**Hand-over after the customer visit: indoor racing quadcopter**

The customer makes circuit boards and moulded parts for the radio-control trade. Its indoor racing clubs keep asking for a complete craft, so it wants its own tiny whoop: a palm-sized quadcopter with propeller guards, flown through analogue video goggles. It will build 20,000 a year.

- Racing class: 66 mm between diagonal motors.
- Mass: 33 g ready to fly, cell included.
- It travels in a case pocket 105 × 105 mm and 55 mm deep.
- Clubs already own the cells: one lithium polymer stick, 3.8 V, 250 mAh, 60 × 12 × 6.5 mm with its A30 (BT2.0) plug. Old ones swell by a tenth and must still go in.
- Clubs also stock 31 mm push-on propellers for a 1 mm shaft.
- Hover: 0.04 h (2.4 minutes) at about 23 W.
- Full-throttle lift: at least 2.5 times the weight.
- A bump at 1 m/s into a gate or the floor must break nothing and must not push a guard into the blades.
- It starts and lands on bare floors. No landing may bear on the cell.
- The pilot sets the camera anywhere from level to 20° up.
- Video: 5.8 GHz at 25 mW, over a 40 m hall.
- A broken guard is changed beside the track with a small screwdriver.
- Works cost: 45 dollars without the cell.

The plant has circuit-board fabrication and assembly, turning and milling, die casting, injection and rubber moulding, sheet-metal work, die cutting and printing. Motors, radio modules, wire and fasteners come from suppliers in the trade, and so does anything the plant can't make.

# The design

## What 33 g leaves room for

Heights are from the floor, and the nose points to −y. The bought parts alone weigh 20.0 g without screws and wire: motors 7.4, cell with its head 6.8, propellers 1.2, the rest electronics, camera and plugs. My estimate for the whole craft is 37.6 g, so I use that for the loads.

- Hover: 9.4 g of lift a rotor.
- Lift of 2.5 times the weight: 23.5 g a rotor.
- Bump at 1 m/s: ½ × 0.0376 × 1² = 19 mJ, possibly all on one arm or guard.
- Current: 23 W / 3.8 V = 6 A in a hover at 33 g, so 6 × (37.6 / 33)^1.5 = 7.3 A at 37.6 g, and nearly 20 A at full throttle.

## Cell, boards and blades share one centre

| Choice | Taken | Alternative, and why it loses |
|---|---|---|
| Cell | On the plate, between the boards' posts | Under the plate, it needs legs longer than a swollen cell (7.15 mm) to keep landings off it |
| Boards | Two, on a 16 mm hole square | One on a 25.5 mm square: its screws stand 18.0 mm from the centre, at blade height, and the tips come in to 33 − 15.5 = 17.5 mm. Turned 45°, its rear post blocks the cell |
| Plate | Glass-epoxy (FR4), 1.6 mm | Carbon, 1.5 mm with 4.6 mm arms, takes a similar blow and is lighter, but must be bought in. FR4 comes off the customer's own board panels, which the cost aim favours |
| Guards | Four alike, each an arc of about 145° | Full rings add about 2.3 g. A frame moulded in one piece is scrap after one crack |
| Video antenna | Leaning back, 30° above level | Upright, it reaches 38.1 + 18 = 56 mm, too tall for the pocket |

The stack follows from the floor up. Screw heads lift the plate by 0.8 mm and its top is at 2.4. The cell's tunnel is 7.3 mm high, the lower board lies at 11.7 to 12.9, the upper at 15.9 to 16.7, and the canopy's roof at 36.4.

## Turning a 31 mm propeller at 55,000 rpm

All four rotors are direct drives with a bought 0802 outrunner of 22,000 rpm per volt. At 55,000 rpm its back-EMF is 2.5 V, which leaves 1.3 V of 3.8 for resistance and sag. A motor of 15,000 rpm per volt would need 3.7 V and leave almost nothing.

| Per rotor | Needed | Available |
|---|---|---|
| Torque, hover (2.2 mN m should lift about 28 g) | 2.2 × 9.4 / 28 = 0.74 mN m | 1.5 mN m rated |
| Torque, lift of 2.5 times the weight | 2.2 × 23.5 / 28 = 1.8 mN m | 0.43 mN m/A × 5 A = 2.2 mN m |
| Propeller's grip on the shaft | 2.2 mN m | about 5 mN m, to be tested |
| Arm under 0.27 N of lift | stiff | 0.27 / 13 = 0.02 mm of bend |

Two 1 × 3 × 1 mm ball bearings carry each shaft, and a clip under the lower one holds the rotor down against its lift. Diagonal rotors turn alike, so that yaw and roll can be steered apart.

## Arms that take the bump, guards that give

Each arm tapers from 6 mm to 4.4 mm at the motor's axis, because the bending does too. At an estimated 13 N/mm, 19 mJ makes a force of √(2 × 13 × 19) = 22 N. At the root, 5.9 × 1.6 mm and 19.5 mm from the axis, that is 22 × 19.5 / 2.5 = 170 MPa, against about 400 for the laminate.

A guard sits between arm and motor, so the motor's three screws hold both. A spigot centres it and a peg clocks it. Its two struts are 2.4 mm wide and the rim is 1.1 mm thick. The rim stands 5.6 mm from the blade tips. On a guard of 19.2 mm radius it would stand 2.6 mm from them and, at an estimated 2.9 N/mm, close that gap at ½ × 2.9 × 2.6² = 10 mJ, or 0.7 m/s. A thicker rim would help, but mass is already over, so the guard's radius is 22.2 mm instead. Longer struts are softer: if the stiffness falls with the cube of the radius, 2.9 × (19.2 / 22.2)³ = 1.9 N/mm is left, and the gap closes at ½ × 1.9 × 5.6² = 30 mJ, or 1.3 m/s. The 2.9 is a guess, so a bump test has to settle the gap.

## A gyro that floats

The lower board carries the motors' MOSFET bridges and is clamped hard. The upper one carries the gyro and floats on four silicone dampers. Shoulder screws stop on the lower board, so they set the dampers' squeeze at a tenth however hard they are driven. A slack eight-wire lead joins the boards, since a rigid header would carry the vibration across.

## The nose

The camera sits in a ball-shaped cradle in the canopy. Two side screws draw the canopy's cheeks onto it, and the pilot loosens them to tilt it. The camera's weight makes less than 0.1 N mm about the pivot, so friction has only knocks to resist. The lens meets the rim of its opening at −9° and +25°.

## Pieces and processes

| Piece | Material | Process | What it asks of the shape |
|---|---|---|---|
| Frame plate | FR4 | Drilled and routed in board panels | Flat; 1.5 mm radii in the outline's inner corners |
| Guards, 4 | Polycarbonate | Injection moulded, one mould, two colours | One shape for all corners; parted at the rim's widest line |
| Canopy | Polycarbonate | Injection moulded, four slides | 1 mm wall, drafted flanks |
| Camera cradle | Polycarbonate | Injection moulded, two slides | Parted at the ball's equator |
| Stack bridge | PA6 | Injection moulded, two plates | Everything draws up or down |
| Dampers, antenna bush | Silicone | Pressed | Round, with undercuts that stretch off |
| Battery pad | Foam | Die cut | One thickness |
| Two controller boards | FR4 | Etched, reflowed in panels | Eight and six layers |

At 80,000 guards a year, one mould for all four corners is the plainest saving.

Motors, propellers, camera, lens, receiver, transmitter, antenna, plugs and screws are bought.

## Leads

- Each motor's three 30 AWG wires run in along the arm to plated holes at the lower board's side, and are soldered there from above.
- Two 22 AWG battery leads snap into clips on the bridge and lie on the cell under its rubber band, below the blades.
- Camera and transmitter leads have slack, so the canopy lifts 20 mm before their plugs are pulled.
- The receiver's wire aerial leaves through the right flank.

## Building and mending it

Guards and motors go on the plate first, then the bridge with its pad, and the lower board, to which the motors' leads are soldered. The upper board follows on its dampers. Camera, antenna and transmitter are fitted into the canopy, which is screwed on from below. Propellers are pressed on after the motor test. The cell slides in from behind.

For a new guard, three screws are taken out from below and the motor is lifted on its leads.

## Check against the brief

| Target | Verdict |
|---|---|
| 66 mm motor diagonal | Met: 2 × 33 mm |
| 33 g | Missed: about 37.6 g. The plate takes 3.7 and the guards 3.4. A carbon plate would save under 1 g, so the customer must say whether this mass and the shorter hover will do |
| Pocket 105 × 105 × 55 mm | Met: 91 wide, 93 long (up to 98 over the battery lead's loop), 47.5 high |
| Club cells, swollen | Met on paper, to be tested on moulded parts: 7.15 in 7.3 mm; 12 wide between posts 12.6 apart |
| Club propellers | Met in size: 31 mm across, on a 1 mm shaft; the grip is to be tested |
| 0.04 h at 23 W | Missed on paper, to be tested: 0.25 Ah / 6 A = 0.042 h at 33 g, but 37.6 g needs (37.6 / 33)^1.5 = 1.22 times the power, which leaves 0.034 h, about 2 minutes, even from a cell run flat. Mass must come off, or the customer must agree to less |
| Lift 2.5 times weight | To be tested; 4 × 28 / 37.6 = 3.0 expected |
| 1 m/s, nothing breaks | To be tested; the arm's root has a margin of two, but the guards' struts and the 5.4 mm strips between the plate's windows have to be worked out |
| 1 m/s, blades clear | To be tested: about 1.3 m/s at mid rim on paper, from a guessed stiffness; the rim's ends have to be worked out too |
| Landings off the cell | Met when it lands level: the craft stands on twelve motor-screw heads. Missed tail first: the cell lies on the plate, whose tail bends up against the cell's head. The guards need feet that touch down before the tail; their reach and height have to be worked out, within the 55 − 47.5 = 7.5 mm that the pocket leaves, and so has how far a landing on them tips the rim towards the blades. The model that follows doesn't have them, and its release waits for them |
| Camera, level to 20° | Met: −9° to 25° |
| Video over 40 m | To be tested |
| Guard changed at the track | Met: three screws |
| 45 dollars | Not costed: the parts have to be priced before release. The FR4 plate, the single guard mould and the stock motors serve it |

Trade-offs, some still open:

- An arm breaks at its root at about 51 N, or 100 mJ: a fall of 0.27 m with the whole weight on one motor.
- The bridges should shed 4 × 5² × 0.026 = 2.6 W at full throttle. The MOSFETs' resistance is unconfirmed and the heat could be several times that, so it must be measured on the first craft, and MOSFETs of lower resistance fitted if it is too much.
- The motors' 30 AWG leads run above their lasting rating at 5 A. Small plugs would too, and could melt, so the leads are soldered to the lower board, and a new motor takes a soldering iron. The leads' heat must be worked out, then measured with the bridges'. Until then the wire's size is open, and thicker leads may be needed.
- Push-on hubs are stressed beyond what polycarbonate bears for long, so propellers are wearing parts. How long a hub holds has to be tested, so that the leaflet can say when to change it.
- The motor supply has no fuse, as is usual in this class. Pulling the battery plug cuts everything. A short after a crash could set the cell alight first, so the craft's leaflet must tell pilots to pull the plug straight after every crash, and to keep away from a cell that smokes. That doesn't prevent the fire: a fuse that carries 20 A and blows on a short has to be found, or the customer asked whether to go without.
- The floating board clears the canopy by only about 0.4 mm. If it touches on moulded parts, in flight or in a bump, the canopy must be widened there.
- The plate's tail ends 1 mm behind the battery plug of a 59 mm cell. With a full 60 mm one they are level, and the soft loop of the battery lead stands a few millimetres behind both. A backward bump can then reach plug and cell, so the tail must be lengthened before release; the pocket leaves 105 − 98 = 7 mm.

design.py (build123d, millimetres) builds the pieces and their assembly, and ends with product, the parts list, where each made piece names the folder of its shop programs. Its other words: bodies: what moves as one, the first standing still; joins: how the copies of a body hold; joints: a tree, each at 0 in the pose drawn; holds_by: the pair that keeps a setting, or hand, or load; stops: copies that meet at the end of a range; cables: drawn only; order: each copy with the way it comes from, and how far; show: about six seconds of the product at work; in_place: wound, tied or threaded where it sits; yearly: how many are made in a year; spec: the ratings, loads, sizes and flows of such a product; drives: what moves each axis; balances: it walks, flies, swims or balances. Part 1 of 2:

FILE: design.py
"""66 mm brushless micro FPV quadcopter. The nose points to -y; the craft's left is +x."""

import functools
import math

from build123d import *


UP = (Align.CENTER, Align.CENTER, Align.MIN)
DOWN = (Align.CENTER, Align.CENTER, Align.MAX)
OUT = (Align.MIN, Align.CENTER, Align.MIN)
DRAFT = 1
CORE_DRAFT = 0.6
LEAD_IN = 0.3
PLUG_GRIP = 0.04  # every plug is so much wider than its socket
PEG_PLAY = 0.1  # of a moulded peg or spigot in its hole

# Layout
WHEELBASE = 66
ARM_ANGLES = (135, 225, 315, 45)  # rotors 1 to 4: rear right, front right, front left, rear left
TURNS = (-1, 1, -1, 1)  # 1 is anticlockwise from above. Diagonal rotors turn alike, or yaw and roll can't be steered apart
BLADE_ANGLES = (58, 27, 43, 28)

# Small screws, JCIS 10-70: thread, length, head diameter, head height
MOTOR_SCREW = (1.4, 4, 2.5, 0.8)  # the craft stands on these heads
CAMERA_SCREW = (1.2, 4.5, 2.3, 0.5)
CANOPY_SCREW = (1.4, 5, 2.5, 0.5)
TRANSMITTER_SCREW = (1.4, 4, 2.5, 0.5)
BRIDGE_SCREW = (1.4, 5, 3.5, 0.5)  # a wide head, which spans the spigot's hole
STACK_SCREW = (1.4, 9, 3.5, 0.5)  # a wide head, which the flight controller's hole can't pass
STACK_SHOULDER_D = 2  # clamps the speed controller, and sets the dampers' squeeze
M14_PITCH = 0.3
M14_CLEAR = 1.5
M14_FREE = 1.7
M14_PILOT = 1.15
M12_PITCH = 0.25
M12_CLEAR = 1.35
M12_PILOT = 1

# Frame plate
PLATE_Z = MOTOR_SCREW[3]
PLATE_T = 1.6
DECK = PLATE_Z + PLATE_T
ARM_W = (6, 4.4)  # where an arm leaves the centre square, at the motor's axis
PAD_D = 10
MOTOR_PCD = 6.6  # 3 x M1.4 on 6.6, the standard face of 08 class motors
RELIEF_D = 3
PEG_HOLE = 1.5
GUARD_PEG_R = 3.4  # inboard of the motor's axis
STACK_PITCH = 16  # the standard 16 x 16 pattern of micro flight stacks
CENTRE = (27, 27, 2.5)  # a square on its corner, whose tips carry the canopy's legs
SPINE_W = 11.6
SPINE_Y = (-20.2, 34)
SPINE_R = (3.5, 2)
SKID = (3.6, 47.5)  # width, end: it meets a wall before the battery plug does
PLATE_FILLET = 1.5
LIGHTENING = (7.8, 7.8, 2.4)  # width, length, corner radius of the windows between the arms
LIGHTENING_R = 9.3
SPINE_SLOT = (6, 16.5, 31.5)  # width, front, rear
BAND_Y = 28
BAND_NOTCH = 0.8

# Guard
GUARD_R = 22.2  # keeps the rim 5.6 from the blades' tips, for it gives in a bump
GUARD_H = 15.4
RIM_H = 5.4
RIM_T = 1.1
RIM_OVERHANG = 6.4
RIM_END_R = 2.5
GUARD_PARTING = GUARD_H - RIM_END_R
GUARD_LEAN = 1.5
STRUT_ANGLE = 55
STRUT_W = 2.4
STRUT_T = (3.1, 2.4)  # at the motor's axis, at the knee
SEAT_T = 1.1
SEAT_D = 6.2
SEAT_BORE = 1.4  # clears the shaft's end
SPIGOT_H = 1  # of every spigot and peg that enters the plate
NEST = (1.1, 1, 4.15, 146)  # diameter, height, radius, angle of two studs: they and the struts' roots nest the motor's base
KNEE_R = 5.5
FLARE = (2.8, 2.2)  # how far a strut widens into the rim: along it, and below it
FLARE_R = 3.2
MOTOR_Z = DECK + SEAT_T

# Motor, 0802 outrunner
BASE_D = 6
BASE_T = 1.4
LOBE_D = 2.4
TUBE_D = 3.6
TUBE_BORE = 2.4
TUBE_TOP = 5.3
BEARING = (1, 3, 1)  # size 681: bore, outside, width
RACE_T = 0.3
BEARING_Z = (0.6, TUBE_TOP - BEARING[2])
STATOR_D = 8
STATOR_H = 2
STATOR_Z = 3
YOKE_D = 4.4
SLOTS = 9
TOOTH_W = 0.7
SHOE_T = 0.4
SLOT_GAP = 0.6
COIL = (1.55, 3.2, 0.6)  # width, height, corner radius
COIL_R = (2.3, 3.45)
POLES = 12
AIR_GAP = 0.15
MAGNET_H = 2.4
MAGNET_ARC = 25
BELL_D = 10.5
BELL_Z = 2.7
BELL_H = 4
RING_T = 0.4
CAP_T = 0.7
CAP_HOLES = (4, 2.7, 6.4, 3.2)  # count, diameter, pitch circle, diameter of the bevel
CAP_BOSS = (3, 0.8)
SHAFT_D = 1
SHAFT_L = 13.4
CLIP = (0.7, 1.9, 0.2)  # groove, outside, thickness
SLEEVE = (2.9, 1.4, 10.5)  # width, height, reach from the axis
MOTOR_WIRE_D = 0.75  # 30 AWG

# Propeller: the stock 31 mm size of this class, with four blades
HUB_D = 6.8
HUB_H = 5
HUB_R = 0.8
HUB_WALL = 1.05
HUB_BOSS_D = 3.3
HUB_BORE = 1.06
HUB_FLATS = (3, 0.95)  # count, circle between them: they grip the standard 1 mm shaft, and spare the boss
HUB_VENT = 0.6
HUB_Z = 12.8
HUB_DEPTH = MOTOR_Z + SHAFT_L - HUB_Z  # the bore's floor stops on the shaft's end
BLADES = 4
BLADE_CAMBER = 0.05  # of the chord
BLADE_EDGE = 0.15
AEROFOIL = [(0, 0), (0.08, 0.6), (0.3, 1), (0.6, 0.78), (1, 0)]  # share of the chord, share of the thickness beyond the edge's
BLADE_ROWS = [  # radius; leading edge y, z; trailing edge y, z; thickness
    (2.0, 1.5, 3.7, -1.5, 0.8, 0.7),
    (4.7, 2.1, 3.6, -2.9, 0.6, 0.6),
    (7.4, 2.4, 3.4, -3.8, 0.7, 0.55),
    (10.0, 2.3, 3.3, -3.9, 1.1, 0.5),
    (12.7, 1.8, 3.2, -3.3, 1.6, 0.4),
    (15.3, 1.2, 3.2, -2.2, 2.2, 0.3),
]

# Canopy
SKIN_ROWS = [  # y, half width of the body, flare of the wing beyond it, height of the roof, depth of its shoulder
    (-19.6, 3.0, 0, 31.6, 2.6),
    (-19.3, 4.5, 0, 32.8, 3.6),
    (-18.6, 6.0, 0, 34.0, 4.4),
    (-17.4, 7.2, 0, 34.8, 4.8),
    (-15.9, 7.9, 0, 35.2, 5.0),
    (-14.3, 8.2, 0.4, 35.4, 5.6),
    (-12.7, 8.3, 1.9, 35.6, 6.6),
    (-11.0, 8.3, 4.3, 35.8, 7.4),
    (-9.0, 8.3, 6.6, 36.0, 7.8),
    (-6.8, 8.3, 8.2, 36.2, 8.0),
    (-4.0, 8.3, 9.1, 36.4, 8.0),
    (0.0, 8.3, 9.4, 36.4, 8.0),
    (4.0, 8.3, 9.1, 36.1, 7.8),
    (6.8, 8.3, 8.2, 35.6, 7.4),
    (9.0, 8.3, 6.6, 35.1, 7.0),
    (11.0, 8.3, 4.3, 34.4, 6.6),
    (13.5, 8.2, 1.8, 33.3, 6.4),
    (16.5, 8.0, 0.4, 31.6, 6.2),
    (20.0, 7.5, 0, 29.0, 6.0),
    (24.0, 6.6, 0, 25.2, 5.6),
]
ROOM_ROWS = [  # the same inside a 1 mm wall, which thickens in the brow
    (-18.5, 2.8, 0, 28.6, 2.0),
    (-18.2, 4.2, 0, 29.8, 2.6),
    (-17.6, 5.4, 0, 31.0, 3.0),
    (-16.7, 6.4, 0, 32.2, 3.2),
    (-15.5, 6.9, 0, 33.2, 3.6),
    (-13.9, 7.15, 0.3, 34.0, 4.4),
    (-12.1, 7.25, 1.9, 34.6, 6.2),
    (-10.3, 7.25, 4.4, 34.85, 7.1),
    (-8.3, 7.25, 6.7, 35.05, 7.3),
    (-6.3, 7.25, 8.2, 35.2, 7.4),
    (-3.8, 7.25, 9.05, 35.35, 7.3),
    (0.0, 7.25, 9.35, 35.35, 7.3),
    (3.8, 7.25, 9.05, 35.05, 7.1),
    (6.3, 7.25, 8.2, 34.65, 6.7),
    (8.3, 7.25, 6.7, 34.2, 6.4),
    (10.3, 7.25, 4.4, 33.55, 6.0),
    (12.9, 7.15, 1.8, 32.4, 5.6),
    (16.0, 6.95, 0.35, 30.7, 5.4),
    (19.5, 6.5, 0, 28.0, 5.1),
    (23.5, 5.6, 0, 24.3, 4.7),
]
FLANK = [(0, 1), (0.22, 1), (0.44, 1), (0.62, 0.62), (0.81, 0.22), (1, 0.04)]  # share of the flank's height, share of the flare
ROOF_FULLNESS = 0.6
FRONT_ARCH = [(-18.3, DECK), (-14.4, 14.2), (-7.5, 14.2), (-2.9, 10), (-2.5, DECK)]  # y, z of the opening for the motor leads
REAR_ARCH = [(2.5, DECK), (2.9, 10), (7.5, 14.2), (12.5, 19), (24.5, 35), (29, DECK)]  # open for cell and USB plug
ARCH_R = 3.5
WINDOW_W = 11.6
WINDOW_Z = (17.7, 32.4)
WINDOW_BACK = -14.6
BOSS_D = 3.4
CHIN_SCREW = (0, -18.4)
LEG_SCREWS = [(15.7, 0), (-15.7, 0)]
PILOT_DEPTH = 5
CHIN_BORE = 11  # the chin's pilot hole runs on up the rib
CHEEK_X = 8.8
CHEEK_D = 3.4
SADDLE_Y = (-2.7, 1.4)  # from the pivot: a rib inside each cheek, whose notch is the trunnion's seat
SADDLE_PLAY = 0.2  # beside the ball
CHEEK_PLAY = 0.1  # at each trunnion's end, until the screws draw the cheeks in
VENT = (3.6, 2.2)
VENT_Y = -12.5
AERIAL_HOLE = (1.2, -1.5, 27)  # diameter, y, z: in the right flank, further from any blade than the aerial stands out

# Camera
PIVOT_Y = -12.9
PIVOT_Z = 24
TILT = 20
TILT_RANGE = (-9, 25)  # from level; the lens meets the rim of its opening at both ends
BALL_R = 6.8
BALL_FLAT = 5.9
TRUNNION_X = 6.7
TRUNNION_D = 2.9
BALL_FRONT = 4.8
BALL_BACK = 2.2
LENS_D = 10
LENS_FRONT = 9.7
LENS_SHOULDER = 5.2  # clear of the cradle, so that the lens can be focused
LENS_THREAD = (7, 0.35)  # M7 x 0.35, the standard mount of nano cameras
LENS_CLEAR = 7.3
LENS_BACK = -1.2
LENS_MOUTH = (8.6, 0.9)
LENS_RING = (6, 0.3)  # round the glass
GLASS = (5.2, 0.8)
GLUE_PLAY = 0.07
HOLDER_W = 8
HOLDER_R = 1.5
HOLDER_Z = (-3, 2.5)
HOLDER_PLAY = 0.25
SENSOR_BOARD = (11, 0.8)

# Antenna, 5.8 GHz sleeve dipole
ANTENNA_XY = (3.2, -7)
ANTENNA_SEAT_Z = 32.9
ANTENNA_SEAT = (5, 1.2)  # diameter, thickness
ANTENNA_HOLE = 3.4  # passes a U.FL plug on its lead, which needs 3.2
BUSH_FLANGE = (4.4, 0.8)
BUSH_LIP = (4.8, 0.7)
BUSH_FLAT = 1.85  # the lip is cut back beside the canopy's flank
BUSH_SLIT = 0.8  # the coax snaps in from the side
BUSH_GRIP = 0.2  # in the roof; half as much on the coax
COAX_D = 1.13  # standard micro coax
COAX_COLLAR = (2.4, 0.8)  # heat-shrink under the bush, which takes a pull off the plug
STEM_RISE = 1
DIPOLE_FOOT = (1.35, 1.5, 5.2)
DIPOLE_MOUTH = (3.3, 1.5)  # the sleeve is open at its foot
DIPOLE_SLEEVE = (4.5, 9, 30, 6)  # diameter, length, degrees above level, degrees to the craft's right
DIPOLE_TIP = (2.2, 10, 28, 22)

# Cell, 250 mAh stick, between the stack posts
CELL = (11.6, 47, 6.3)
CELL_R = 1.5
CELL_PLAY = 1  # over the cell: one of 6.5 that has swollen by a tenth still slides
CELL_CAP_L = 6
STOP_Y = -15.5  # face of the bridge's end wall
STOP_T = 1
PAD = (11, 6.4, 1)  # foam on that wall: width, height, thickness
PAD_R = 1
CELL_Y = STOP_Y + PAD[2]
CELL_Z = DECK
CELL_FLANGE = (6.8, 1, 4.2)  # BT2.0 / A30, two 1 mm pins at 2.0: the cell's nose enters the craft's shroud
CELL_NOSE = (5.2, 5, 3)
CELL_KEY = 0.8  # two bevelled corners
SHROUD = (6.6, 7, 4.2)
BATTERY_PIN = (1, 4)
BATTERY_PITCH = 2
BAND = (2.6, 0.6)  # width, thickness
BAND_SQUEEZE = 0.1

# Board stack
POST_D = 3.4
POST_HOLE = 2.3  # in the plate, for the post's spigot
STOP_PEG = (3.6, 1.9)  # x and diameter of the two columns that peg the end wall into the plate
ROOF_Z = CELL_Z + CELL[2] + CELL_PLAY  # the bridge's roof keeps the cell off the boards' parts and pins
ROOF_T = 0.6
ROOF_R = 1
ROOF_FLARE = (3, 0.7)  # length and rise of the cell's lead-in
LEAD_CLIP = (0.8, 1.6, 1.6, 0.1)  # thickness, length, height of the jaws that hold each battery lead, and their squeeze
BOARD_PEG_D = 1.3  # four of them stand in the speed controller's corners
BOARD_W = 20.6
ESC_EARS = (24.6, 13.2)  # span, length
FC_EARS = (23.6, 11)
TONGUE_W = 11.4
TONGUE_REAR = 16.4
ESC_FRONT = -16
BOARD_FILLET = 0.6
ESC_T = 1.2
FC_T = 0.8
PARTS_ROOM = 1.4  # under the speed controller, for its chips and the battery leads
ESC_Z = ROOF_Z + ROOF_T + PARTS_ROOM
BOARD_GAP = 3
ESC_TOP = ESC_Z + ESC_T
FC_Z = ESC_TOP + BOARD_GAP
FC_TOP = FC_Z + FC_T
DAMPER_D = 4
DAMPER_NECK = 3
DAMPER_BORE = 2
DAMPER_LIP = 0.9  # as fitted
DAMPER_SQUEEZE = (0.3, 0.1)  # of the long end and of the lip: a tenth of each
STACK_SHOULDER_L = BOARD_GAP + FC_T + DAMPER_LIP
MOTOR_PADS = (11, 3.3, 1.5, 0.6)  # plated holes for each motor's three leads: x, y of the middle one, pitch, diameter
STACK_PINS = 8  # JST SUR, side entry, at both ends of the slack lead that joins the boards
STACK_PIN_PITCH = 0.8
STACK_SOCKET = (8.6, 2.7, 1.75)  # width, depth, height
STACK_PLUG = (7.2, 2.8, 1.25)
STACK_PLUG_DEPTH = 1.6
STACK_MOUTH_Y = (-12.5, 12.9)  # on top of the speed controller, under the flight controller: they face each other
STACK_WIRE_D = 0.4  # 32 AWG
STACK_BOW = 2.2
HEADER_PITCH = 1.27  # the receiver's
HEADER_W = 1.8
SIGNAL_PITCH = 1  # JST SH, top entry
SIGNAL_SOCKET = (2.9, 2, 4.2)  # depth, width beyond the pins, height
SIGNAL_PLUG = (1.9, 0.8, 5)
SIGNAL_PLUG_HEAD = (2.8, 1)  # thickness, width beyond the pins; mated, it stands 6.3 above the board
SIGNAL_PLUG_DEPTH = 2.9
SIGNAL_X = 6.7  # the plugs' heads stay clear of the canopy, so that the flight controller floats
SIGNAL_WIRE_D = 0.5
USB = (7.5, 5, 2.5)  # micro-B
USB_MOUTH = (6.9, 1.85)
USB_Y = 12.1
BATTERY_PADS = [(2.4, 14.1), (-2.4, 14.1)]  # plus, minus; the leads come from below
BATTERY_WIRE_D = 1.4  # 22 AWG

# Radio modules
RECEIVER = (9, 10, 0.6)
RECEIVER_Y = 0.4
RECEIVER_RISE = 2.5
RECEIVER_PINS_Y = -3.6
RECEIVER_SHIELD = (6.5, 6, 1.1)
AERIAL_D = 0.5
TRANSMITTER = (11, 18, 0.8)
TRANSMITTER_Y = 6.5
TRANSMITTER_Z = 25.6
TRANSMITTER_HOLES = [(0, 2.5), (0, 12.5)]
TRANSMITTER_SHIELD = (9, 6.4, 1.4)
UFL = (2, 1.2, 0.9)  # plug diameter, socket height, plug height above it
UFL_AT = (-3.8, 0)


def slope(degrees):
    return math.tan(math.radians(degrees))


def polar(radius, degrees):
    return radius * math.cos(math.radians(degrees)), radius * math.sin(math.radians(degrees))


STACK_HOLES = [(x * STACK_PITCH / 2, y * STACK_PITCH / 2) for x in (1, -1) for y in (1, -1)]
CANOPY_HOLES = [CHIN_SCREW, *LEG_SCREWS]
MOTOR_CENTRES = [polar(WHEELBASE / 2, a) for a in ARM_ANGLES]
GUARD_PEGS = [polar(WHEELBASE / 2 - GUARD_PEG_R, a) for a in ARM_ANGLES]
STOP_PEGS = [(side * STOP_PEG[0], STOP_Y - STOP_T) for side in (1, -1)]
MOTOR_HOLES = [(x + polar(MOTOR_PCD / 2, a + b)[0], y + polar(MOTOR_PCD / 2, a + b)[1]) for (x, y), a in zip(MOTOR_CENTRES, ARM_ANGLES) for b in (0, 120, 240)]


# ---------------------------------------------------------------- frame

def make_frame_plate():
    """X plate with tapered arms, which lie along the laminate's weave, and a spine for chin and cell."""
    root, tip, edge = ARM_W[0] / 2, ARM_W[1] / 2, CENTRE[0] / 2
    slot, front, rear = SPINE_SLOT
    with BuildPart() as plate:
        with BuildSketch() as outline:
            with PolarLocations(0, len(ARM_ANGLES), ARM_ANGLES[-1]):
                Polygon((0, 0), (edge - 1, -root), (WHEELBASE / 2, -tip), (WHEELBASE / 2, tip), (edge - 1, root), align=None)
            with Locations(*MOTOR_CENTRES):
                Circle(PAD_D / 2)
            RectangleRounded(*CENTRE, rotation=45)
            for end, radius in zip(SPINE_Y, SPINE_R):
                with Locations((0, end / 2)):
                    RectangleRounded(SPINE_W, abs(end), radius)
            with Locations((0, SKID[1] / 2)):
                SlotOverall(SKID[1], SKID[0], rotation=90)
            fillet([v for v in outline.vertices() if hollow_corner(outline.face(), v)], PLATE_FILLET)
            with Locations(*[(side * (SPINE_W - BAND_NOTCH), BAND_Y) for side in (1, -1)]):
                RectangleRounded(SPINE_W, BAND[0] + 2 * PLATE_FILLET, PLATE_FILLET, mode=Mode.SUBTRACT)
            with PolarLocations(LIGHTENING_R, 4):
                RectangleRounded(*LIGHTENING, rotation=45, mode=Mode.SUBTRACT)
            with Locations((0, (front + rear) / 2)):
                SlotOverall(rear - front, slot, rotation=90, mode=Mode.SUBTRACT)
        extrude(amount=PLATE_T)
        for places, size in ((MOTOR_CENTRES, RELIEF_D), (MOTOR_HOLES + CANOPY_HOLES, M14_CLEAR), (GUARD_PEGS + STOP_PEGS, PEG_HOLE), (STACK_HOLES, POST_HOLE)):
            with Locations(*places):
                Hole(size / 2)
    return plate.part


def spigot(hole):
    """Hangs from z = 0 into a hole of the plate, with a lead-in."""
    with BuildPart() as peg:
        Cylinder((hole - PEG_PLAY) / 2, SPIGOT_H, align=DOWN)
        chamfer(peg.edges().sort_by(Axis.Z)[0], LEAD_IN / 2)
    return peg.part


def hollow_corner(face, corner):
    """True where an outline turns inward, so that a cutter leaves its radius."""
    return sum(face.is_inside(Vector(corner) + Vector(polar(0.1, a))) for a in range(5, 360, 15)) > 13


@functools.cache
def guard_bowl(inside=False):
    """The surface of revolution that rim, struts and hub lie on."""
    foot, lip = GUARD_R - GUARD_PARTING * slope(GUARD_LEAN), GUARD_R - RIM_END_R * slope(DRAFT)
    waist = lip - RIM_T - (RIM_H - RIM_T) * slope(CORE_DRAFT)
    with BuildPart() as bowl:
        with BuildSketch(Plane.XZ) as section:
            if inside:
                Polygon((0, STRUT_T[0]), (foot - STRUT_T[1], STRUT_T[1]), (waist, GUARD_H - RIM_H + RIM_T), (lip - RIM_T, GUARD_H), (0, GUARD_H), align=None)
            else:
                Polygon((0, 0), (foot, 0), (GUARD_R, GUARD_PARTING), (lip, GUARD_H), (0, GUARD_H), align=None)
            fillet(section.vertices().sort_by_distance((foot, 0))[0], KNEE_R - STRUT_T[1] * inside)
        revolve(axis=Axis.Z)
    return bowl.part


@functools.cache
def make_guard():
    """Open rim on two struts, whose roots stand between the motor's lobes; +x points outward along the arm. A spigot centres it there, and a peg clocks it."""
    low, half, end, reach = GUARD_H - RIM_H, STRUT_W / 2, RIM_OVERHANG, GUARD_R + RIM_H
    corners = [(-half, 0, 0), (half, 0, 0), (half, low - FLARE[1], FLARE_R), (end, low + RIM_T, RIM_END_R), (end, GUARD_H, RIM_END_R),
               (-end, GUARD_H, 0), (-end, low, 0), (-half - FLARE[0], low, FLARE_R), (-half, low - FLARE[1], FLARE_R)]
    pilot, peg = spigot(RELIEF_D), spigot(PEG_HOLE)
    with BuildPart() as guard:
        for side in (1, -1):
            with BuildSketch(Plane.YZ.rotated((0, 0, side * STRUT_ANGLE))) as tee:
                Polygon(*[(side * t, z) for t, z, _ in corners][::side], align=None)
                for t, z, radius in corners:
                    if radius:
                        fillet(tee.vertices().sort_by_distance((side * t, z))[0], radius)
            extrude(amount=reach)
        with BuildSketch(Plane.XY.offset(low)):
            Polygon((0, 0), polar(2 * reach, -0.75 * STRUT_ANGLE), polar(2 * reach, 0.75 * STRUT_ANGLE), align=None)
        extrude(amount=RIM_H)
        add(guard_bowl(), mode=Mode.INTERSECT)
        add(guard_bowl(inside=True), mode=Mode.SUBTRACT)
        Cylinder(SEAT_D / 2, GUARD_H, align=UP, mode=Mode.SUBTRACT)
        Cylinder(PAD_D / 2, SEAT_T, align=UP)
        add(pilot)
        with Locations((-GUARD_PEG_R, 0)):
            add(peg)
        with Locations(*[(*polar(NEST[2], side * NEST[3]), SEAT_T) for side in (1, -1)]):
            Cone(NEST[0] / 2, NEST[0] / 2 - LEAD_IN / 2, NEST[1], align=UP)
        Hole(SEAT_BORE / 2)
        with PolarLocations(MOTOR_PCD / 2, 3):
            Hole(M14_FREE / 2)
    return guard.part


# ---------------------------------------------------------------- propellers

def propeller_hollow():
    """Ring-shaped coring under the hub, and the blind bore with its flats, lead-in and vent."""
    deep, boss, wall, bore = HUB_H - HUB_WALL, HUB_BOSS_D / 2, HUB_D / 2 - HUB_WALL, HUB_BORE / 2
    flats, between = HUB_FLATS
    lean = deep * slope(DRAFT)
    with BuildPart() as hollow:
        with BuildSketch():
            Circle(bore)
            RegularPolygon(between / 2, flats, major_radius=False, mode=Mode.INTERSECT)
        extrude(amount=HUB_DEPTH)
        Cylinder(HUB_VENT / 2, HUB_H, align=UP)
        with BuildSketch(Plane.XZ):
            Polygon((boss - lean, 0), (wall, 0), (wall - lean, deep), (boss, deep), align=None)
            Polygon((0, 0), (bore + LEAD_IN / 2, 0), (between / 2 - 0.02, 1.5 * LEAD_IN), (0, 1.5 * LEAD_IN), align=None)
        revolve(axis=Axis.Z)
    return hollow.part


def blade_line(row, side):
    """y, z from the leading edge to the trailing edge, along a section's back (1), camber line (0) or face (-1)."""
    _, y0, z0, y1, z1, thickness = row
    chord = math.hypot(y0 - y1, z0 - z1)
    upright = chord / (y0 - y1)
    return [(y0 + (y1 - y0) * s, z0 + (z1 - z0) * s + upright * (4 * BLADE_CAMBER * chord * s * (1 - s) + side * (BLADE_EDGE + (thickness - BLADE_EDGE) * share) / 2))
            for s, share in AEROFOIL]


@functools.cache
def make_propeller_ccw():
    with BuildPart() as blade:
        for row in BLADE_ROWS:
            back, face = blade_line(row, 1), blade_line(row, -1)
            with BuildSketch(Plane.YZ.offset(row[0])):
                with BuildLine():
                    Spline(*back)
                    Line(back[-1], face[-1])
                    Spline(*face[::-1])
                    Line(face[0], back[0])
                make_face()
        loft()
    with BuildPart() as propeller:
        Cone(HUB_D / 2, HUB_D / 2 - HUB_H * slope(CORE_DRAFT), HUB_H, align=UP)
        fillet(propeller.edges().sort_by(Axis.Z)[-1], HUB_R)
        with PolarLocations(0, BLADES):
            add(blade.part)
        add(propeller_hollow(), mode=Mode.SUBTRACT)
    return propeller.part


@functools.cache
def make_propeller_cw():
    right_hand = make_propeller_ccw()
    with BuildPart() as propeller:
        add(right_hand)
        mirror(about=Plane.XZ, mode=Mode.REPLACE)
    return propeller.part


# ---------------------------------------------------------------- canopy

def arched_body(rows, base):
    """Arches from foot to foot, lofted from nose to tail. Flanks and nose lean in by the draft."""
    with BuildPart() as body:
        for y, half, flare, roof, shoulder in rows:
            tall = roof - shoulder - base
            flank = [(half + flare * share - slope(DRAFT + flare / 8) * (base + tall * rise - DECK), base + tall * rise) for rise, share in FLANK]
            poles = [*flank, (ROOF_FULLNESS * flank[-1][0], roof), (0, roof)]
            poles += [(-x, z) for x, z in poles[-2::-1]]
            spans = len(poles) - 3
            lean = slope(DRAFT * min(y, 0) / rows[0][0])
            with BuildSketch(Plane(origin=(0, y - DECK * lean, 0), x_dir=(1, 0, 0), z_dir=(0, -1, lean))):
                with BuildLine():
                    BSpline(poles, [0, 0, 0, *range(spans + 1), spans, spans, spans], 3)
                    Line(poles[-1], poles[0])
                make_face()
        loft()
    return body.part


def boss_cone(height, way):
    """A screw boss that widens upward (1) for the core, or narrows (-1) for the cavity."""
    half = way * height / 2 * slope(CORE_DRAFT)
    return BOSS_D / 2 - half, BOSS_D / 2 + half, height


@functools.cache
def canopy_skin():
    """The outside, with chin rib, screw cheeks, vent and the antenna's seat."""
    body = arched_body(SKIN_ROWS, DECK - 1.5)
    with BuildPart() as skin:
        add(body)
        with Locations((*CHIN_SCREW, DECK - 1)):
            Cone(*boss_cone(WINDOW_Z[0], -1), align=UP)
        with Locations((0, PIVOT_Y, PIVOT_Z)):
            Cylinder(CHEEK_D / 2, 2 * CHEEK_X, rotation=(0, 90, 0))
        with Locations((*ANTENNA_XY, ANTENNA_SEAT_Z)):
            Cone(ANTENNA_SEAT[0] / 2, ANTENNA_SEAT[0] / 2 + 5 * slope(3 * DRAFT), 5, align=UP, mode=Mode.SUBTRACT)
            Cylinder(ANTENNA_HOLE / 2, ANTENNA_SEAT[1], align=DOWN, mode=Mode.SUBTRACT)
        with BuildSketch(Plane.XY.offset(ANTENNA_SEAT_Z)):
            with Locations((0, VENT_Y)):
                SlotOverall(*VENT)
        extrude(amount=5, mode=Mode.SUBTRACT)
    return skin.part


def camera_saddle():
    """Rib inside the left cheek. Its notch opens down and back, stops the trunnion above and in front, and has the clamping face for its floor."""
    seat, (front, rear) = (TRUNNION_D + PEG_PLAY) / 2, SADDLE_Y
    with BuildPart() as saddle:
        with BuildSketch(Plane.XY.offset(PIVOT_Z - CHEEK_D / 2)):
            with Locations((BALL_FLAT + SADDLE_PLAY, PIVOT_Y + front)):
                Rectangle(CHEEK_D, rear - front, align=Align.MIN)
        extrude(amount=LENS_D, taper=-CORE_DRAFT)
        with BuildSketch(Plane.YZ.offset(TRUNNION_X + CHEEK_PLAY)):
            with Locations((PIVOT_Y - seat, PIVOT_Z + seat)):
                RectangleRounded(LENS_D, LENS_D, seat, align=(Align.MIN, Align.MAX))
        extrude(amount=-CHEEK_D, mode=Mode.SUBTRACT)
    return saddle.part


@functools.cache
def canopy_room():
    """The inside, less the bosses and ribs that hang into it."""
    body, saddle, tall = arched_body(ROOM_ROWS, DECK - 2), camera_saddle(), 10
    with BuildPart() as room:
        add(body)
        with Locations(*[(*at, DECK - 2.2) for at in CANOPY_HOLES]):
            Cone(*boss_cone(WINDOW_Z[0] + 1, 1), align=UP, mode=Mode.SUBTRACT)
        with Locations(*[(*at, TRANSMITTER_Z + TRANSMITTER[2]) for at in TRANSMITTER_HOLES]):
            Cone(*boss_cone(tall, 1), align=UP, mode=Mode.SUBTRACT)
        with Locations((*ANTENNA_XY, ANTENNA_SEAT_Z - ANTENNA_SEAT[1])):
            Cone(ANTENNA_SEAT[0] / 2 + 1, ANTENNA_SEAT[0] / 2 + 1 + tall * slope(3 * DRAFT), tall, align=UP, mode=Mode.SUBTRACT)
        add([saddle, saddle.mirror(Plane.YZ)], mode=Mode.SUBTRACT)
    return room.part


@functools.cache
def canopy_arches():
    """What lies under the canopy's lower edge; the chin's boss stays whole."""
    far = WHEELBASE / 2
    with BuildPart() as arches:
        with BuildSketch(Plane.YZ) as edge:
            Polygon((-far, -DECK), (far, -DECK), (far, DECK), *REAR_ARCH[::-1], *FRONT_ARCH[::-1], (-far, DECK), align=None)
            fillet(edge.vertices().filter_by_position(Axis.Y, DECK + 1, PIVOT_Z), ARCH_R)
        extrude(amount=far, both=True)
        with Locations((*CHIN_SCREW, DECK)):
            Cone(*boss_cone(WINDOW_Z[0] - DECK, 1), align=UP, mode=Mode.SUBTRACT)
    return arches.part


def lens_window(reach):
    with BuildPart() as window:
        with BuildSketch(Plane.XZ.offset(-WINDOW_BACK)):
            with Locations((0, sum(WINDOW_Z) / 2)):
                SlotOverall(WINDOW_Z[1] - WINDOW_Z[0], WINDOW_W, rotation=90)
        extrude(amount=reach)
    return window.part


def canopy_pilots():
    """Pilot holes of the thread-forming screws: chin, legs, transmitter."""
    lean = PILOT_DEPTH / 2 * slope(CORE_DRAFT)
    with BuildPart() as pilots:
        with Locations(*[(*at, DECK) for at in CANOPY_HOLES], *[(*at, TRANSMITTER_Z + TRANSMITTER[2]) for at in TRANSMITTER_HOLES]):
            Cone(M14_PILOT / 2 + lean, M14_PILOT / 2 - lean, PILOT_DEPTH, align=UP)
            Cone(M14_CLEAR / 2, M14_PILOT / 2, LEAD_IN, align=UP)
        with Locations((*CHIN_SCREW, DECK + PILOT_DEPTH)):
            Cone(M14_PILOT / 2 - lean, M14_PILOT / 2 - lean - (CHIN_BORE - PILOT_DEPTH) * slope(CORE_DRAFT), CHIN_BORE - PILOT_DEPTH, align=UP)
    return pilots.part


def aerial_hole(reach):
    size, y, z = AERIAL_HOLE
    with BuildPart() as hole:
        with BuildSketch(Plane.YZ.offset(-BALL_FLAT)):
            with Locations((y, z)):
                Circle(size / 2)
        extrude(amount=BALL_FLAT - reach)
    return hole.part


@functools.cache
def make_canopy():
    skin, cuts = canopy_skin(), [canopy_room(), canopy_arches(), lens_window(LENS_D), canopy_pilots(), aerial_hole(STACK_PITCH)]
    with BuildPart() as canopy:
        add(skin)
        for cut in cuts:
            add(cut, mode=Mode.SUBTRACT)
        with Locations((0, PIVOT_Y, PIVOT_Z)):
            Cylinder(M12_CLEAR / 2, WHEELBASE / 2, rotation=(0, 90, 0), mode=Mode.SUBTRACT)
    return canopy.part


# ---------------------------------------------------------------- camera; z is the line of sight, x the pivot

def cradle_pocket():
    """Square seat for the camera's holder, which it keeps from turning."""
    with BuildPart() as pocket:
        with BuildSketch(Plane.XY.offset(HOLDER_Z[1])):
            RectangleRounded(HOLDER_W + HOLDER_PLAY, HOLDER_W + HOLDER_PLAY, HOLDER_R)
        extrude(amount=-HOLDER_Z[1] - BALL_BACK, taper=-DRAFT)
    return pocket.part


def cradle_pilots():
    """The two screws' pilot holes, with their lead-ins."""
    with BuildPart() as pilots:
        Cylinder(M12_PILOT / 2, 2 * TRUNNION_X, rotation=(0, 90, 0))
        with Locations(*[Location((side * TRUNNION_X, 0, 0), (0, 90 * side, 0)) for side in (1, -1)]):
            Cone(M12_PILOT / 2, M12_CLEAR / 2, M12_PITCH, align=DOWN)
    return pilots.part


def make_camera_cradle():
    pocket, pilots = cradle_pocket(), cradle_pilots()
    with BuildPart() as cradle:
        Sphere(BALL_R, rotation=(0, 0, 90))
        with Locations((0, 0, -BALL_BACK)):
            Box(2 * BALL_FLAT, 3 * BALL_R, BALL_BACK + BALL_FRONT, align=UP, mode=Mode.INTERSECT)
        Cylinder(TRUNNION_D / 2, 2 * TRUNNION_X, rotation=(0, 90, 0))
        chamfer([e for e in cradle.edges() if abs(e.center().X) > TRUNNION_X - 0.01], LEAD_IN / 2)
        add(pocket, mode=Mode.SUBTRACT)
        Hole(LENS_CLEAR / 2)
        add(pilots, mode=Mode.SUBTRACT)
    return cradle.part


def make_camera_holder():
    with BuildPart() as holder:
        with BuildSketch(Plane.XY.offset(HOLDER_Z[0])):
            RectangleRounded(HOLDER_W, HOLDER_W, HOLDER_R)
        extrude(amount=HOLDER_Z[1] - HOLDER_Z[0])
        Hole(LENS_THREAD[0] / 2)
    return holder.part


def make_camera_board():
    """Sensor in front, video chip behind."""
    side, thick = SENSOR_BOARD
    with BuildPart() as board:
        with BuildSketch(Plane.XY.offset(HOLDER_Z[0])):
            RectangleRounded(side, side, 1)
        extrude(amount=-thick)
        with Locations((0, 0, HOLDER_Z[0])):
            Box(4.8, 3.6, 0.6, align=UP)
        with Locations((0, -1.5, HOLDER_Z[0] - thick)):
            Box(5, 5, 0.8, align=DOWN)
    return board.part


def make_lens_barrel():
    thread, bezel, seat, floor = LENS_THREAD[0] / 2, LENS_D / 2, (GLASS[0] + GLUE_PLAY) / 2, LENS_FRONT - LENS_MOUTH[1]
    with BuildPart() as barrel:
        with BuildSketch(Plane.XZ):
            Polygon((thread - 1, LENS_BACK), (thread - LEAD_IN, LENS_BACK), (thread, LENS_BACK + LEAD_IN), (thread, LENS_SHOULDER), (bezel - 0.6, LENS_SHOULDER),
                    (bezel, LENS_SHOULDER + 0.6), (bezel, LENS_FRONT - 0.2), (bezel - 0.2, LENS_FRONT), (LENS_MOUTH[0] / 2, LENS_FRONT),
                    (LENS_MOUTH[0] / 2 - LENS_MOUTH[1], floor), (LENS_RING[0] / 2, floor), (LENS_RING[0] / 2, floor + LENS_RING[1]), (seat, floor + LENS_RING[1]),
                    (seat, floor - 2), (1, floor - 2), (1, 0), (thread - 1, 0), align=None)
        revolve(axis=Axis.Z)
    return barrel.part


def make_lens_glass():
    floor, rim = LENS_FRONT - LENS_MOUTH[1], GLASS[0] / 2
    with BuildPart() as glass:
        with BuildSketch(Plane.XZ):
            with BuildLine():
                Polyline((0, floor + GLASS[1]), (0, floor - 2), (rim, floor - 2), (rim, floor))
                TangentArc((0, floor + GLASS[1]), (rim, floor), tangent=(1, 0))
            make_face()
        revolve(axis=Axis.Z)
    return glass.part


# ---------------------------------------------------------------- antenna; z = 0 is its seat in the roof

def make_antenna_bush():
    """Split grommet; slit and flat look along +x."""
    hole, neck = (COAX_D - BUSH_GRIP / 2) / 2, (ANTENNA_HOLE + BUSH_GRIP) / 2
    under = -ANTENNA_SEAT[1]
    with BuildPart() as bush:
        with BuildSketch(Plane.XZ):
            Polygon((hole, under - BUSH_LIP[1]), (neck - LEAD_IN, under - BUSH_LIP[1]), (BUSH_LIP[0] / 2, under - LEAD_IN), (BUSH_LIP[0] / 2, under), (neck, under),
                    (neck, 0), (BUSH_FLANGE[0] / 2, 0), (BUSH_FLANGE[0] / 2, BUSH_FLANGE[1]), (hole, BUSH_FLANGE[1]), align=None)
        revolve(axis=Axis.Z)
        with Locations((BUSH_FLAT, 0, under)):
            Box(BUSH_LIP[0], BUSH_LIP[0], BUSH_LIP[1], align=(Align.MIN, Align.CENTER, Align.MAX), mode=Mode.SUBTRACT)
        Box(BUSH_LIP[0], BUSH_SLIT, BUSH_LIP[0], align=(Align.MIN, Align.CENTER, Align.CENTER), mode=Mode.SUBTRACT)
    return bush.part


def leaning(element):
    level, rise = polar(1, element[2])
    across, back = polar(level, 90 + element[3])
    return Vector(across, back, rise)


def make_antenna():
    foot, way, under = Vector(DIPOLE_FOOT), leaning(DIPOLE_SLEEVE), -ANTENNA_SEAT[1] - BUSH_LIP[1]
    with BuildPart() as antenna:
        for element, start in ((DIPOLE_SLEEVE, foot), (DIPOLE_TIP, foot + way * (DIPOLE_SLEEVE[1] - 1))):
            with BuildPart(mode=Mode.PRIVATE) as rod:
                Cylinder(element[0] / 2, element[1], align=UP)
                fillet(rod.edges().sort_by(Axis.Z)[-1], 0.35 * element[0])
                fillet(rod.edges().sort_by(Axis.Z)[0], LEAD_IN)
            with Locations(Plane(start, z_dir=leaning(element))):
                add(rod.part)
        with Locations(Plane(foot, z_dir=way)):
            Cylinder(DIPOLE_MOUTH[0] / 2, DIPOLE_MOUTH[1], align=UP, mode=Mode.SUBTRACT)
        with BuildLine() as stem:
            Line((0, 0, under), (0, 0, STEM_RISE))
            Spline((0, 0, STEM_RISE), foot + way * (DIPOLE_MOUTH[1] + LEAD_IN), tangents=((0, 0, 1), way))
        with BuildSketch(Plane.XY.offset(under)):
            Circle(COAX_D / 2)
        sweep(path=stem.line)
        with Locations((0, 0, under)):
            Cylinder(COAX_COLLAR[0] / 2, COAX_COLLAR[1], align=DOWN)
    return antenna.part


def make_antenna_plug():
    """U.FL plug; its ferrule points to +y."""
    size, socket, above = UFL
    with BuildPart() as plug:
        Cylinder(size / 2 + 0.2, socket + above, align=UP)
        with Locations((0, 0, socket + above - COAX_D)):
            Box(COAX_D + 0.2, size + LEAD_IN, COAX_D, align=(Align.CENTER, Align.MIN, Align.MIN))
        Cylinder((size - PLUG_GRIP) / 2 - 0.2, socket, align=UP, mode=Mode.SUBTRACT)
    return plug.part


# ---------------------------------------------------------------- motor; z = 0 is its mounting face, the leads leave toward -x

def ring(inner, outer, z, height):
    with BuildPart() as part:
        with BuildSketch(Plane.XY.offset(z)):
            Circle(outer / 2)
            Circle(inner / 2, mode=Mode.SUBTRACT)
        extrude(amount=height)
    return part.part


def make_motor_base():
    with BuildPart() as base:
        with BuildSketch():
            Circle(BASE_D / 2)
            with PolarLocations(MOTOR_PCD / 4, 3):
                SlotCenterToCenter(MOTOR_PCD / 2, LOBE_D)
        extrude(amount=BASE_T)
        Cylinder(YOKE_D / 2, STATOR_Z, align=UP)
        Cylinder(TUBE_D / 2, TUBE_TOP, align=UP)
        Hole(TUBE_BORE / 2)
        Cylinder(BEARING[1] / 2, BEARING_Z[0] + BEARING[2], align=UP, mode=Mode.SUBTRACT)
        with Locations((0, 0, BEARING_Z[1])):
            Cylinder(BEARING[1] / 2, BEARING[2], align=UP, mode=Mode.SUBTRACT)
        with PolarLocations(MOTOR_PCD / 2, 3):
            Hole(MOTOR_SCREW[0] / 2)
    return base.part


@functools.cache
def make_motor_stator():
    with BuildPart() as stator:
        with BuildSketch(Plane.XY.offset(STATOR_Z)):
            Circle(STATOR_D / 2)
            Circle(STATOR_D / 2 - SHOE_T, mode=Mode.SUBTRACT)
            with PolarLocations(STATOR_D / 2, SLOTS, 180 / SLOTS):
                Rectangle(4 * SHOE_T, SLOT_GAP, mode=Mode.SUBTRACT)
            with PolarLocations(0, SLOTS):
                Rectangle((STATOR_D - SHOE_T) / 2, TOOTH_W, align=(Align.MIN, Align.CENTER))
            Circle(YOKE_D / 2)
            Circle(TUBE_D / 2, mode=Mode.SUBTRACT)
        extrude(amount=STATOR_H)
    return stator.part


def make_motor_winding():
    """Nine coils, and the wires that link them under the core."""
    middle = STATOR_Z + STATOR_H / 2
    with BuildPart() as coil:
        with BuildSketch(Plane.YZ.offset(COIL_R[0])):
            with Locations((0, middle)):
                RectangleRounded(*COIL)
                Rectangle(TOOTH_W, STATOR_H, mode=Mode.SUBTRACT)
        extrude(amount=COIL_R[1] - COIL_R[0])
    links = ring(2 * COIL_R[0] + LEAD_IN, sum(COIL_R), middle - COIL[1] / 2 - 0.1, 0.4)
    with BuildPart() as winding:
        with PolarLocations(0, SLOTS):
            add(coil.part)
        add(links)
    return winding.part


def make_motor_bearing_outer():
    return ring(BEARING[1] - 3 * RACE_T, BEARING[1], 0, BEARING[2])


def make_motor_bearing_inner():
    """Inner ring with its seven balls."""
    race = ring(BEARING[0], BEARING[0] + 2 * RACE_T, 0, BEARING[2])
    with BuildPart() as inner:
        add(race)
        with Locations((0, 0, BEARING[2] / 2)), PolarLocations(BEARING[1] / 2 - 2.4 * RACE_T, 7):
            Sphere(0.8 * RACE_T)
    return inner.part


def make_motor_flux_ring():
    tube = ring(BELL_D - 2 * RING_T, BELL_D, BELL_Z, BELL_H - CAP_T)
    with BuildPart() as flux_ring:
        add(tube)
        chamfer(flux_ring.edges().group_by(Axis.Z)[0].sort_by(SortBy.RADIUS)[-1], RING_T / 2)
    return flux_ring.part


def make_motor_magnet():
    inner = STATOR_D / 2 + AIR_GAP
    with BuildPart() as magnet:
        with BuildSketch(Plane.XZ):
            with Locations((inner, STATOR_Z + STATOR_H / 2)):
                Rectangle(BELL_D / 2 - RING_T - inner, MAGNET_H, align=(Align.MIN, Align.CENTER))
        revolve(axis=Axis.Z, revolution_arc=MAGNET_ARC)
    return magnet.part


def make_motor_cap():
    """The bell's top, with its cooling holes; the inner boss bears on the upper bearing."""
    top = BELL_Z + BELL_H
    with BuildPart() as cap:
        with Locations((0, 0, top)):
            Cylinder(BELL_D / 2, CAP_T, align=DOWN)
            chamfer(cap.edges().sort_by(Axis.Z)[-1], LEAD_IN)
            Cone(CAP_BOSS[0] / 2, CAP_BOSS[0] / 2 - LEAD_IN, CAP_BOSS[1], align=UP)
            Cylinder(SHAFT_D / 2 + RACE_T, top - TUBE_TOP, align=DOWN)
        Hole(SHAFT_D / 2)
        with Locations((0, 0, top)), PolarLocations(CAP_HOLES[2] / 2, CAP_HOLES[0]):
            CounterSinkHole(CAP_HOLES[1] / 2, CAP_HOLES[3] / 2, counter_sink_angle=90)
    return cap.part


def make_motor_shaft():
    groove = ring(CLIP[0], CLIP[1], BEARING_Z[0] - CLIP[2], CLIP[2])
    with BuildPart() as shaft:
        Cylinder(SHAFT_D / 2, SHAFT_L, align=UP)
        chamfer(shaft.edges().filter_by(GeomType.CIRCLE), 0.1)
        add(groove, mode=Mode.SUBTRACT)
    return shaft.part


def make_motor_clip():
    washer = ring(CLIP[0], CLIP[1], BEARING_Z[0] - CLIP[2], CLIP[2])
    with BuildPart() as clip:
        add(washer)
        Box(CLIP[1], 0.7 * CLIP[0], 1, align=OUT, mode=Mode.SUBTRACT)
    return clip.part


def make_motor_sleeve():
    """Heat-shrink over the three leads where they leave the base."""
    width, height, reach = SLEEVE
    with BuildPart() as sleeve:
        with BuildSketch(Plane.YZ.offset(-reach)):
            with Locations((0, height / 2)):
                SlotOverall(width, height)
        extrude(amount=reach - BASE_D / 2)
    return sleeve.part


# ---------------------------------------------------------------- board stack

def board_blank(thickness, ears, front, hole):
    with BuildPart() as board:
        with BuildSketch() as outline:
            RectangleRounded(BOARD_W, BOARD_W, (BOARD_W - STACK_PITCH) / 2)
            Rectangle(*ears)
            with Locations((0, (front + TONGUE_REAR) / 2)):
                Rectangle(TONGUE_W, TONGUE_REAR - front)
            fillet([v for v in outline.vertices() if max(abs(v.X), abs(v.Y)) > BOARD_W / 2 + 0.1 or hollow_corner(outline.face(), v)], BOARD_FILLET)
        extrude(amount=thickness)
        with Locations(*STACK_HOLES):
            Hole(hole / 2)
    return board.part


def make_speed_controller():
    """The motors' leads come up through the holes in its ears and are soldered on top."""
    x, y, pitch, size = MOTOR_PADS
    blank = board_blank(ESC_T, ESC_EARS, ESC_FRONT, M14_CLEAR)
    with BuildPart() as board:
        add(blank)
        with Locations(*[(side * x, end * y + n * pitch) for side in (1, -1) for end in (1, -1) for n in (-1, 0, 1)]):
            Hole(size / 2)
    return board.part


def make_flight_controller():
    """It has no tongue in front, where the camera swings."""
    return board_blank(FC_T, FC_EARS, 0, DAMPER_NECK)


def bridge_mouth(lift=0):
    """The wedge under the roof's flared rear end, or the same with its back lifted."""
    roof, (length, rise) = ROOF_Z - DECK, ROOF_FLARE
    with BuildPart() as wedge:
        with BuildSketch(Plane.YZ):
            Polygon((TONGUE_REAR, roof), (TONGUE_REAR + length, roof), (TONGUE_REAR + length, roof + rise + lift), *[(TONGUE_REAR, roof + lift)] * bool(lift), align=None)
        extrude(amount=CELL[0] / 2, both=True)
    return wedge.part

@functools.cache
def make_stack_bridge():
    """Four posts under the boards, a roof over the cell and a wall across its end; z = 0 is the plate's top."""
    roof, tall, bar, front = ROOF_Z - DECK, ESC_Z - DECK, POST_D - 2 * LEAD_IN, STOP_Y - STOP_T
    lean, corner, (jaw, length, height, squeeze) = roof * slope(CORE_DRAFT), (BOARD_PEG_D + PEG_PLAY) / 2, LEAD_CLIP
    corners = GridLocations(TONGUE_W + 2 * corner, BOARD_W + 2 * corner, 2, 2).local_locations
    flare, mouth, post_spigot, wall_peg = bridge_mouth(ROOF_T), bridge_mouth(), spigot(POST_HOLE), spigot(PEG_HOLE)
    with BuildPart() as bridge:
        with BuildSketch(Plane.XY.offset(roof)):
            with Locations((0, (front + TONGUE_REAR) / 2)):
                Rectangle(CELL[0], TONGUE_REAR - front)
            with GridLocations(0, STACK_PITCH, 1, 2):
                Rectangle(STACK_PITCH, bar)
            with GridLocations(0, STACK_PITCH + 2 * BOARD_PEG_D + ROOF_R, 1, 2):
                RectangleRounded(STACK_PITCH - ROOF_R, bar + 2 * ROOF_R, ROOF_R)
            with Locations(*STOP_PEGS):
                Circle(STOP_PEG[1] / 2)
        extrude(amount=ROOF_T)
        add(flare)
        with BuildSketch(Plane.XY.offset(roof)):
            with Locations(*[(x, TONGUE_REAR + ROOF_FLARE[0] - length / 2 - LEAD_IN) for x, _ in BATTERY_PADS]), GridLocations(BATTERY_WIRE_D - squeeze + jaw, 0, 2, 1):
                Rectangle(jaw, length)
        extrude(amount=ROOF_T + ROOF_FLARE[1] + height)
        chamfer(bridge.edges().group_by(Axis.Z)[-1].filter_by(Axis.Y), LEAD_IN / 2)
        add(mouth, mode=Mode.SUBTRACT)
        with BuildSketch(Plane.XY.offset(roof)):
            with Locations((0, front + STOP_T / 2)):
                Rectangle(CELL[0], STOP_T)
        extrude(amount=roof, dir=(0, 0, -1), taper=CORE_DRAFT)
        with Locations(*STOP_PEGS):
            Cone(STOP_PEG[1] / 2 - lean, STOP_PEG[1] / 2, roof, align=UP)
            add(wall_peg)
        with Locations((0, 0, roof)), Locations(*corners):
            Cylinder(BOARD_PEG_D / 2, ESC_TOP - ROOF_Z - ROOF_T, align=UP)
            with Locations((0, 0, ESC_TOP - ROOF_Z - ROOF_T)):
                Cone(BOARD_PEG_D / 2, BOARD_PEG_D / 2 - LEAD_IN, ROOF_T, align=UP)
        with Locations(*STACK_HOLES):
            add(post_spigot)
            Cone(POST_D / 2 - lean, POST_D / 2, roof, align=UP)
            with Locations((0, 0, roof)):
                Cone(POST_D / 2, POST_D / 2 - (tall - roof) * slope(DRAFT), tall - roof, align=UP)
            Hole(M14_PILOT / 2)
        chamfer([e for e in bridge.edges().filter_by(GeomType.CIRCLE) if abs(e.radius - M14_PILOT / 2) < 0.01], LEAD_IN / 2)
    return bridge.part


def make_damper():
    """Grommet in the flight controller's hole, at its free length; its long end spaces the two boards. z = 0 is that board's underside."""
    bore, neck, outside = DAMPER_BORE / 2, DAMPER_NECK / 2, DAMPER_D / 2
    foot, top = -BOARD_GAP - DAMPER_SQUEEZE[0], FC_T + DAMPER_LIP + DAMPER_SQUEEZE[1]
    with BuildPart() as damper:
        with BuildSketch(Plane.XZ):
            Polygon((bore, foot), (outside, foot), (outside, 0), (neck, 0), (neck, FC_T), (outside, FC_T), (outside, top - LEAD_IN), (outside - LEAD_IN, top), (bore, top), align=None)
        revolve(axis=Axis.Z)
    return damper.part


def stack_plug(less):
    """Drawn in its socket's coordinates: the mouth is at y = 0 and looks along +y. A rib on top is the key."""
    width, length, height = STACK_PLUG
    with BuildPart() as plug:
        with Locations((0, length / 2 - STACK_PLUG_DEPTH, (STACK_SOCKET[2] - height) / 2)):
            Box(width - less, length, height, align=UP)
            Box(2 * STACK_PIN_PITCH, length, (STACK_SOCKET[2] + height) / 2, align=UP)
    return plug.part


def make_stack_plug():
    return stack_plug(0)


def make_stack_socket():
    plug = stack_plug(PLUG_GRIP)
    with BuildPart() as socket:
        Box(*STACK_SOCKET, align=(Align.CENTER, Align.MAX, Align.MIN))
        add(plug, mode=Mode.SUBTRACT)
    return socket.part


def signal_plug(pins, less=0):
    """Drawn in its socket's coordinates; the row of pins runs along y, and the key is on +x."""
    with BuildPart() as plug:
        with Locations((0, 0, SIGNAL_SOCKET[2] - SIGNAL_PLUG_DEPTH)):
            Box(SIGNAL_PLUG[0], pins * SIGNAL_PITCH + SIGNAL_PLUG[1] - less, SIGNAL_PLUG[2], align=UP)
            Box(SIGNAL_PLUG[0] / 2 + 0.2, SIGNAL_PITCH, SIGNAL_PLUG[2], align=OUT)
        with Locations((0, 0, SIGNAL_SOCKET[2] + LEAD_IN)):
            Box(SIGNAL_PLUG_HEAD[0], pins * SIGNAL_PITCH + SIGNAL_PLUG_HEAD[1], SIGNAL_PLUG[2] - SIGNAL_PLUG_DEPTH - LEAD_IN, align=UP)
    return plug.part


def signal_socket(pins):
    plug = signal_plug(pins, PLUG_GRIP)
    with BuildPart() as socket:
        Box(SIGNAL_SOCKET[0], pins * SIGNAL_PITCH + SIGNAL_SOCKET[1], SIGNAL_SOCKET[2], align=UP)
        add(plug, mode=Mode.SUBTRACT)
    return socket.part


def make_camera_socket():
    return signal_socket(3)


def make_camera_plug():
    return signal_plug(3)


def make_transmitter_socket():
    return signal_socket(4)


def make_transmitter_plug():
    return signal_plug(4)


def make_usb_socket():
    """Its mouth looks along +y."""
    width, depth, height = USB
    with BuildPart() as socket:
        for size, reach, mode in (((width, height), depth, Mode.ADD), (USB_MOUTH, depth - 1.2, Mode.SUBTRACT)):
            with BuildSketch(Plane.XZ.offset(-depth)) as shell:
                with Locations((0, height / 2)):
                    Rectangle(*size)
                chamfer(shell.vertices().group_by(Axis.Y)[0], 0.75)
            extrude(amount=reach, mode=mode)
        with Locations((0, depth / 2, height / 2 + LEAD_IN)):
            Box(5, depth - 1.5, 0.6)
    return socket.part


def make_receiver():
    """Board with its shield, on a four-pin header; z = 0 is the flight controller's top."""
    with BuildPart() as receiver:
        with Locations((0, RECEIVER_PINS_Y, 0)):
            Box(4 * HEADER_PITCH, HEADER_W, RECEIVER_RISE, align=UP)
        with Locations((0, RECEIVER_Y, RECEIVER_RISE)):
            Box(*RECEIVER, align=UP)
        with Locations((0, RECEIVER_Y, RECEIVER_RISE + RECEIVER[2])):
            Box(*RECEIVER_SHIELD, align=UP)
    return receiver.part


def make_transmitter_board():
    """With its U.FL socket on top; z = 0 is the underside."""
    with BuildPart() as board:
        with BuildSketch():
            with Locations((0, TRANSMITTER_Y)):
                RectangleRounded(*TRANSMITTER[:2], 1)
        extrude(amount=TRANSMITTER[2])
        with Locations((*UFL_AT, TRANSMITTER[2])):
            Cylinder(UFL[0] / 2 - 0.2, UFL[1], align=UP)
        with Locations(*TRANSMITTER_HOLES):
            Hole(M14_FREE / 2)
    return board.part


def make_transmitter_shield():
    with BuildPart() as shield:
        with Locations((0, (TRANSMITTER_HOLES[0][1] + TRANSMITTER_HOLES[1][1]) / 2, 0)):
            Box(*TRANSMITTER_SHIELD, align=DOWN)
        chamfer(shield.edges().group_by(Axis.Z)[0], 0.2)
    return shield.part


# ---------------------------------------------------------------- supply; z = 0 is the cell's underside, y = 0 its front end

def make_battery_pad():
    with BuildPart() as pad:
        with BuildSketch():
            RectangleRounded(PAD[0], PAD[1], PAD_R)
        extrude(amount=PAD[2])
    return pad.part


def cell_length(start, length):
    with BuildPart() as piece:
        with BuildSketch(Plane.XZ.offset(-start)):
            RectangleRounded(CELL[0], CELL[2], CELL_R, align=(Align.CENTER, Align.MIN))
        extrude(amount=-length)
    return piece.part


def make_cell():
    body = cell_length(0, CELL[1])
    with BuildPart() as cell:
        add(body)
        fillet(cell.edges().group_by(Axis.Y)[0], 1)
    return cell.part


def make_cell_cap():
    body = cell_length(CELL[1], CELL_CAP_L)
    with BuildPart() as cap:
        add(body)
        chamfer(cap.edges().group_by(Axis.Y)[-1], 0.8)
    return cap.part


def cell_nose(more):
    """The part of the cell's connector that enters the shroud, and the room for the two pins in it."""
    start = CELL[1] + CELL_CAP_L + CELL_FLANGE[1]
    with BuildPart() as nose:
        with BuildSketch(Plane.XZ.offset(-start)) as section:
            with Locations((0, CELL[2] / 2)):
                Rectangle(CELL_NOSE[0] + more, CELL_NOSE[2])
            chamfer(section.vertices().group_by(Axis.Y)[-1], CELL_KEY)
        extrude(amount=-CELL_NOSE[1])
        with BuildSketch(Plane.XZ.offset(-start - CELL_NOSE[1])):
            with Locations((0, CELL[2] / 2)), GridLocations(BATTERY_PITCH, 0, 2, 1):
                Circle(BATTERY_PIN[0] / 2)
        extrude(amount=BATTERY_PIN[1], mode=Mode.SUBTRACT)
    return nose.part


def make_battery_plug():
    """The shroud and its two pins, on the craft's lead."""
    room = cell_nose(-PLUG_GRIP)
    with BuildPart() as plug:
        with Locations((0, CELL[1] + CELL_CAP_L + CELL_FLANGE[1] + SHROUD[1] / 2, CELL[2] / 2)):
            Box(*SHROUD)
        chamfer(plug.edges().filter_by(Axis.Y), LEAD_IN)
        add(room, mode=Mode.SUBTRACT)
    return plug.part


def make_cell_socket():
    nose = cell_nose(0)
    with BuildPart() as socket:
        with Locations((0, CELL[1] + CELL_CAP_L + CELL_FLANGE[1] / 2, CELL[2] / 2)):
            Box(*CELL_FLANGE)
        add(nose)
    return socket.part


def make_battery_band():
    """Stretched through the plate's notches, round the cell and over the two leads that lie on it; z = 0 is the floor."""
    waist, side, top = SPINE_W / 2 - BAND_NOTCH, CELL[0] / 2 - BAND_SQUEEZE, CELL_Z + CELL[2] - BAND_SQUEEZE
    ridge = (BATTERY_PITCH / 2 + BATTERY_WIRE_D / 2, CELL_Z + CELL[2] + BATTERY_WIRE_D)
    with BuildPart() as band:
        with BuildSketch(Plane.XZ) as inside:
            half = [(waist, PLATE_Z), (waist, DECK + BAND_SQUEEZE), (side, CELL_Z + 1), (side, top - 2 * BAND_SQUEEZE), ridge]
            Polygon(*half, *[(-x, z) for x, z in half[::-1]], align=None)
            fillet(inside.vertices().group_by(Axis.Y)[-2], CELL_R)
            loop = inside.face()
            offset(amount=BAND[1])
            add(loop, mode=Mode.SUBTRACT)
        extrude(amount=BAND[0] / 2, both=True)
    return band.part
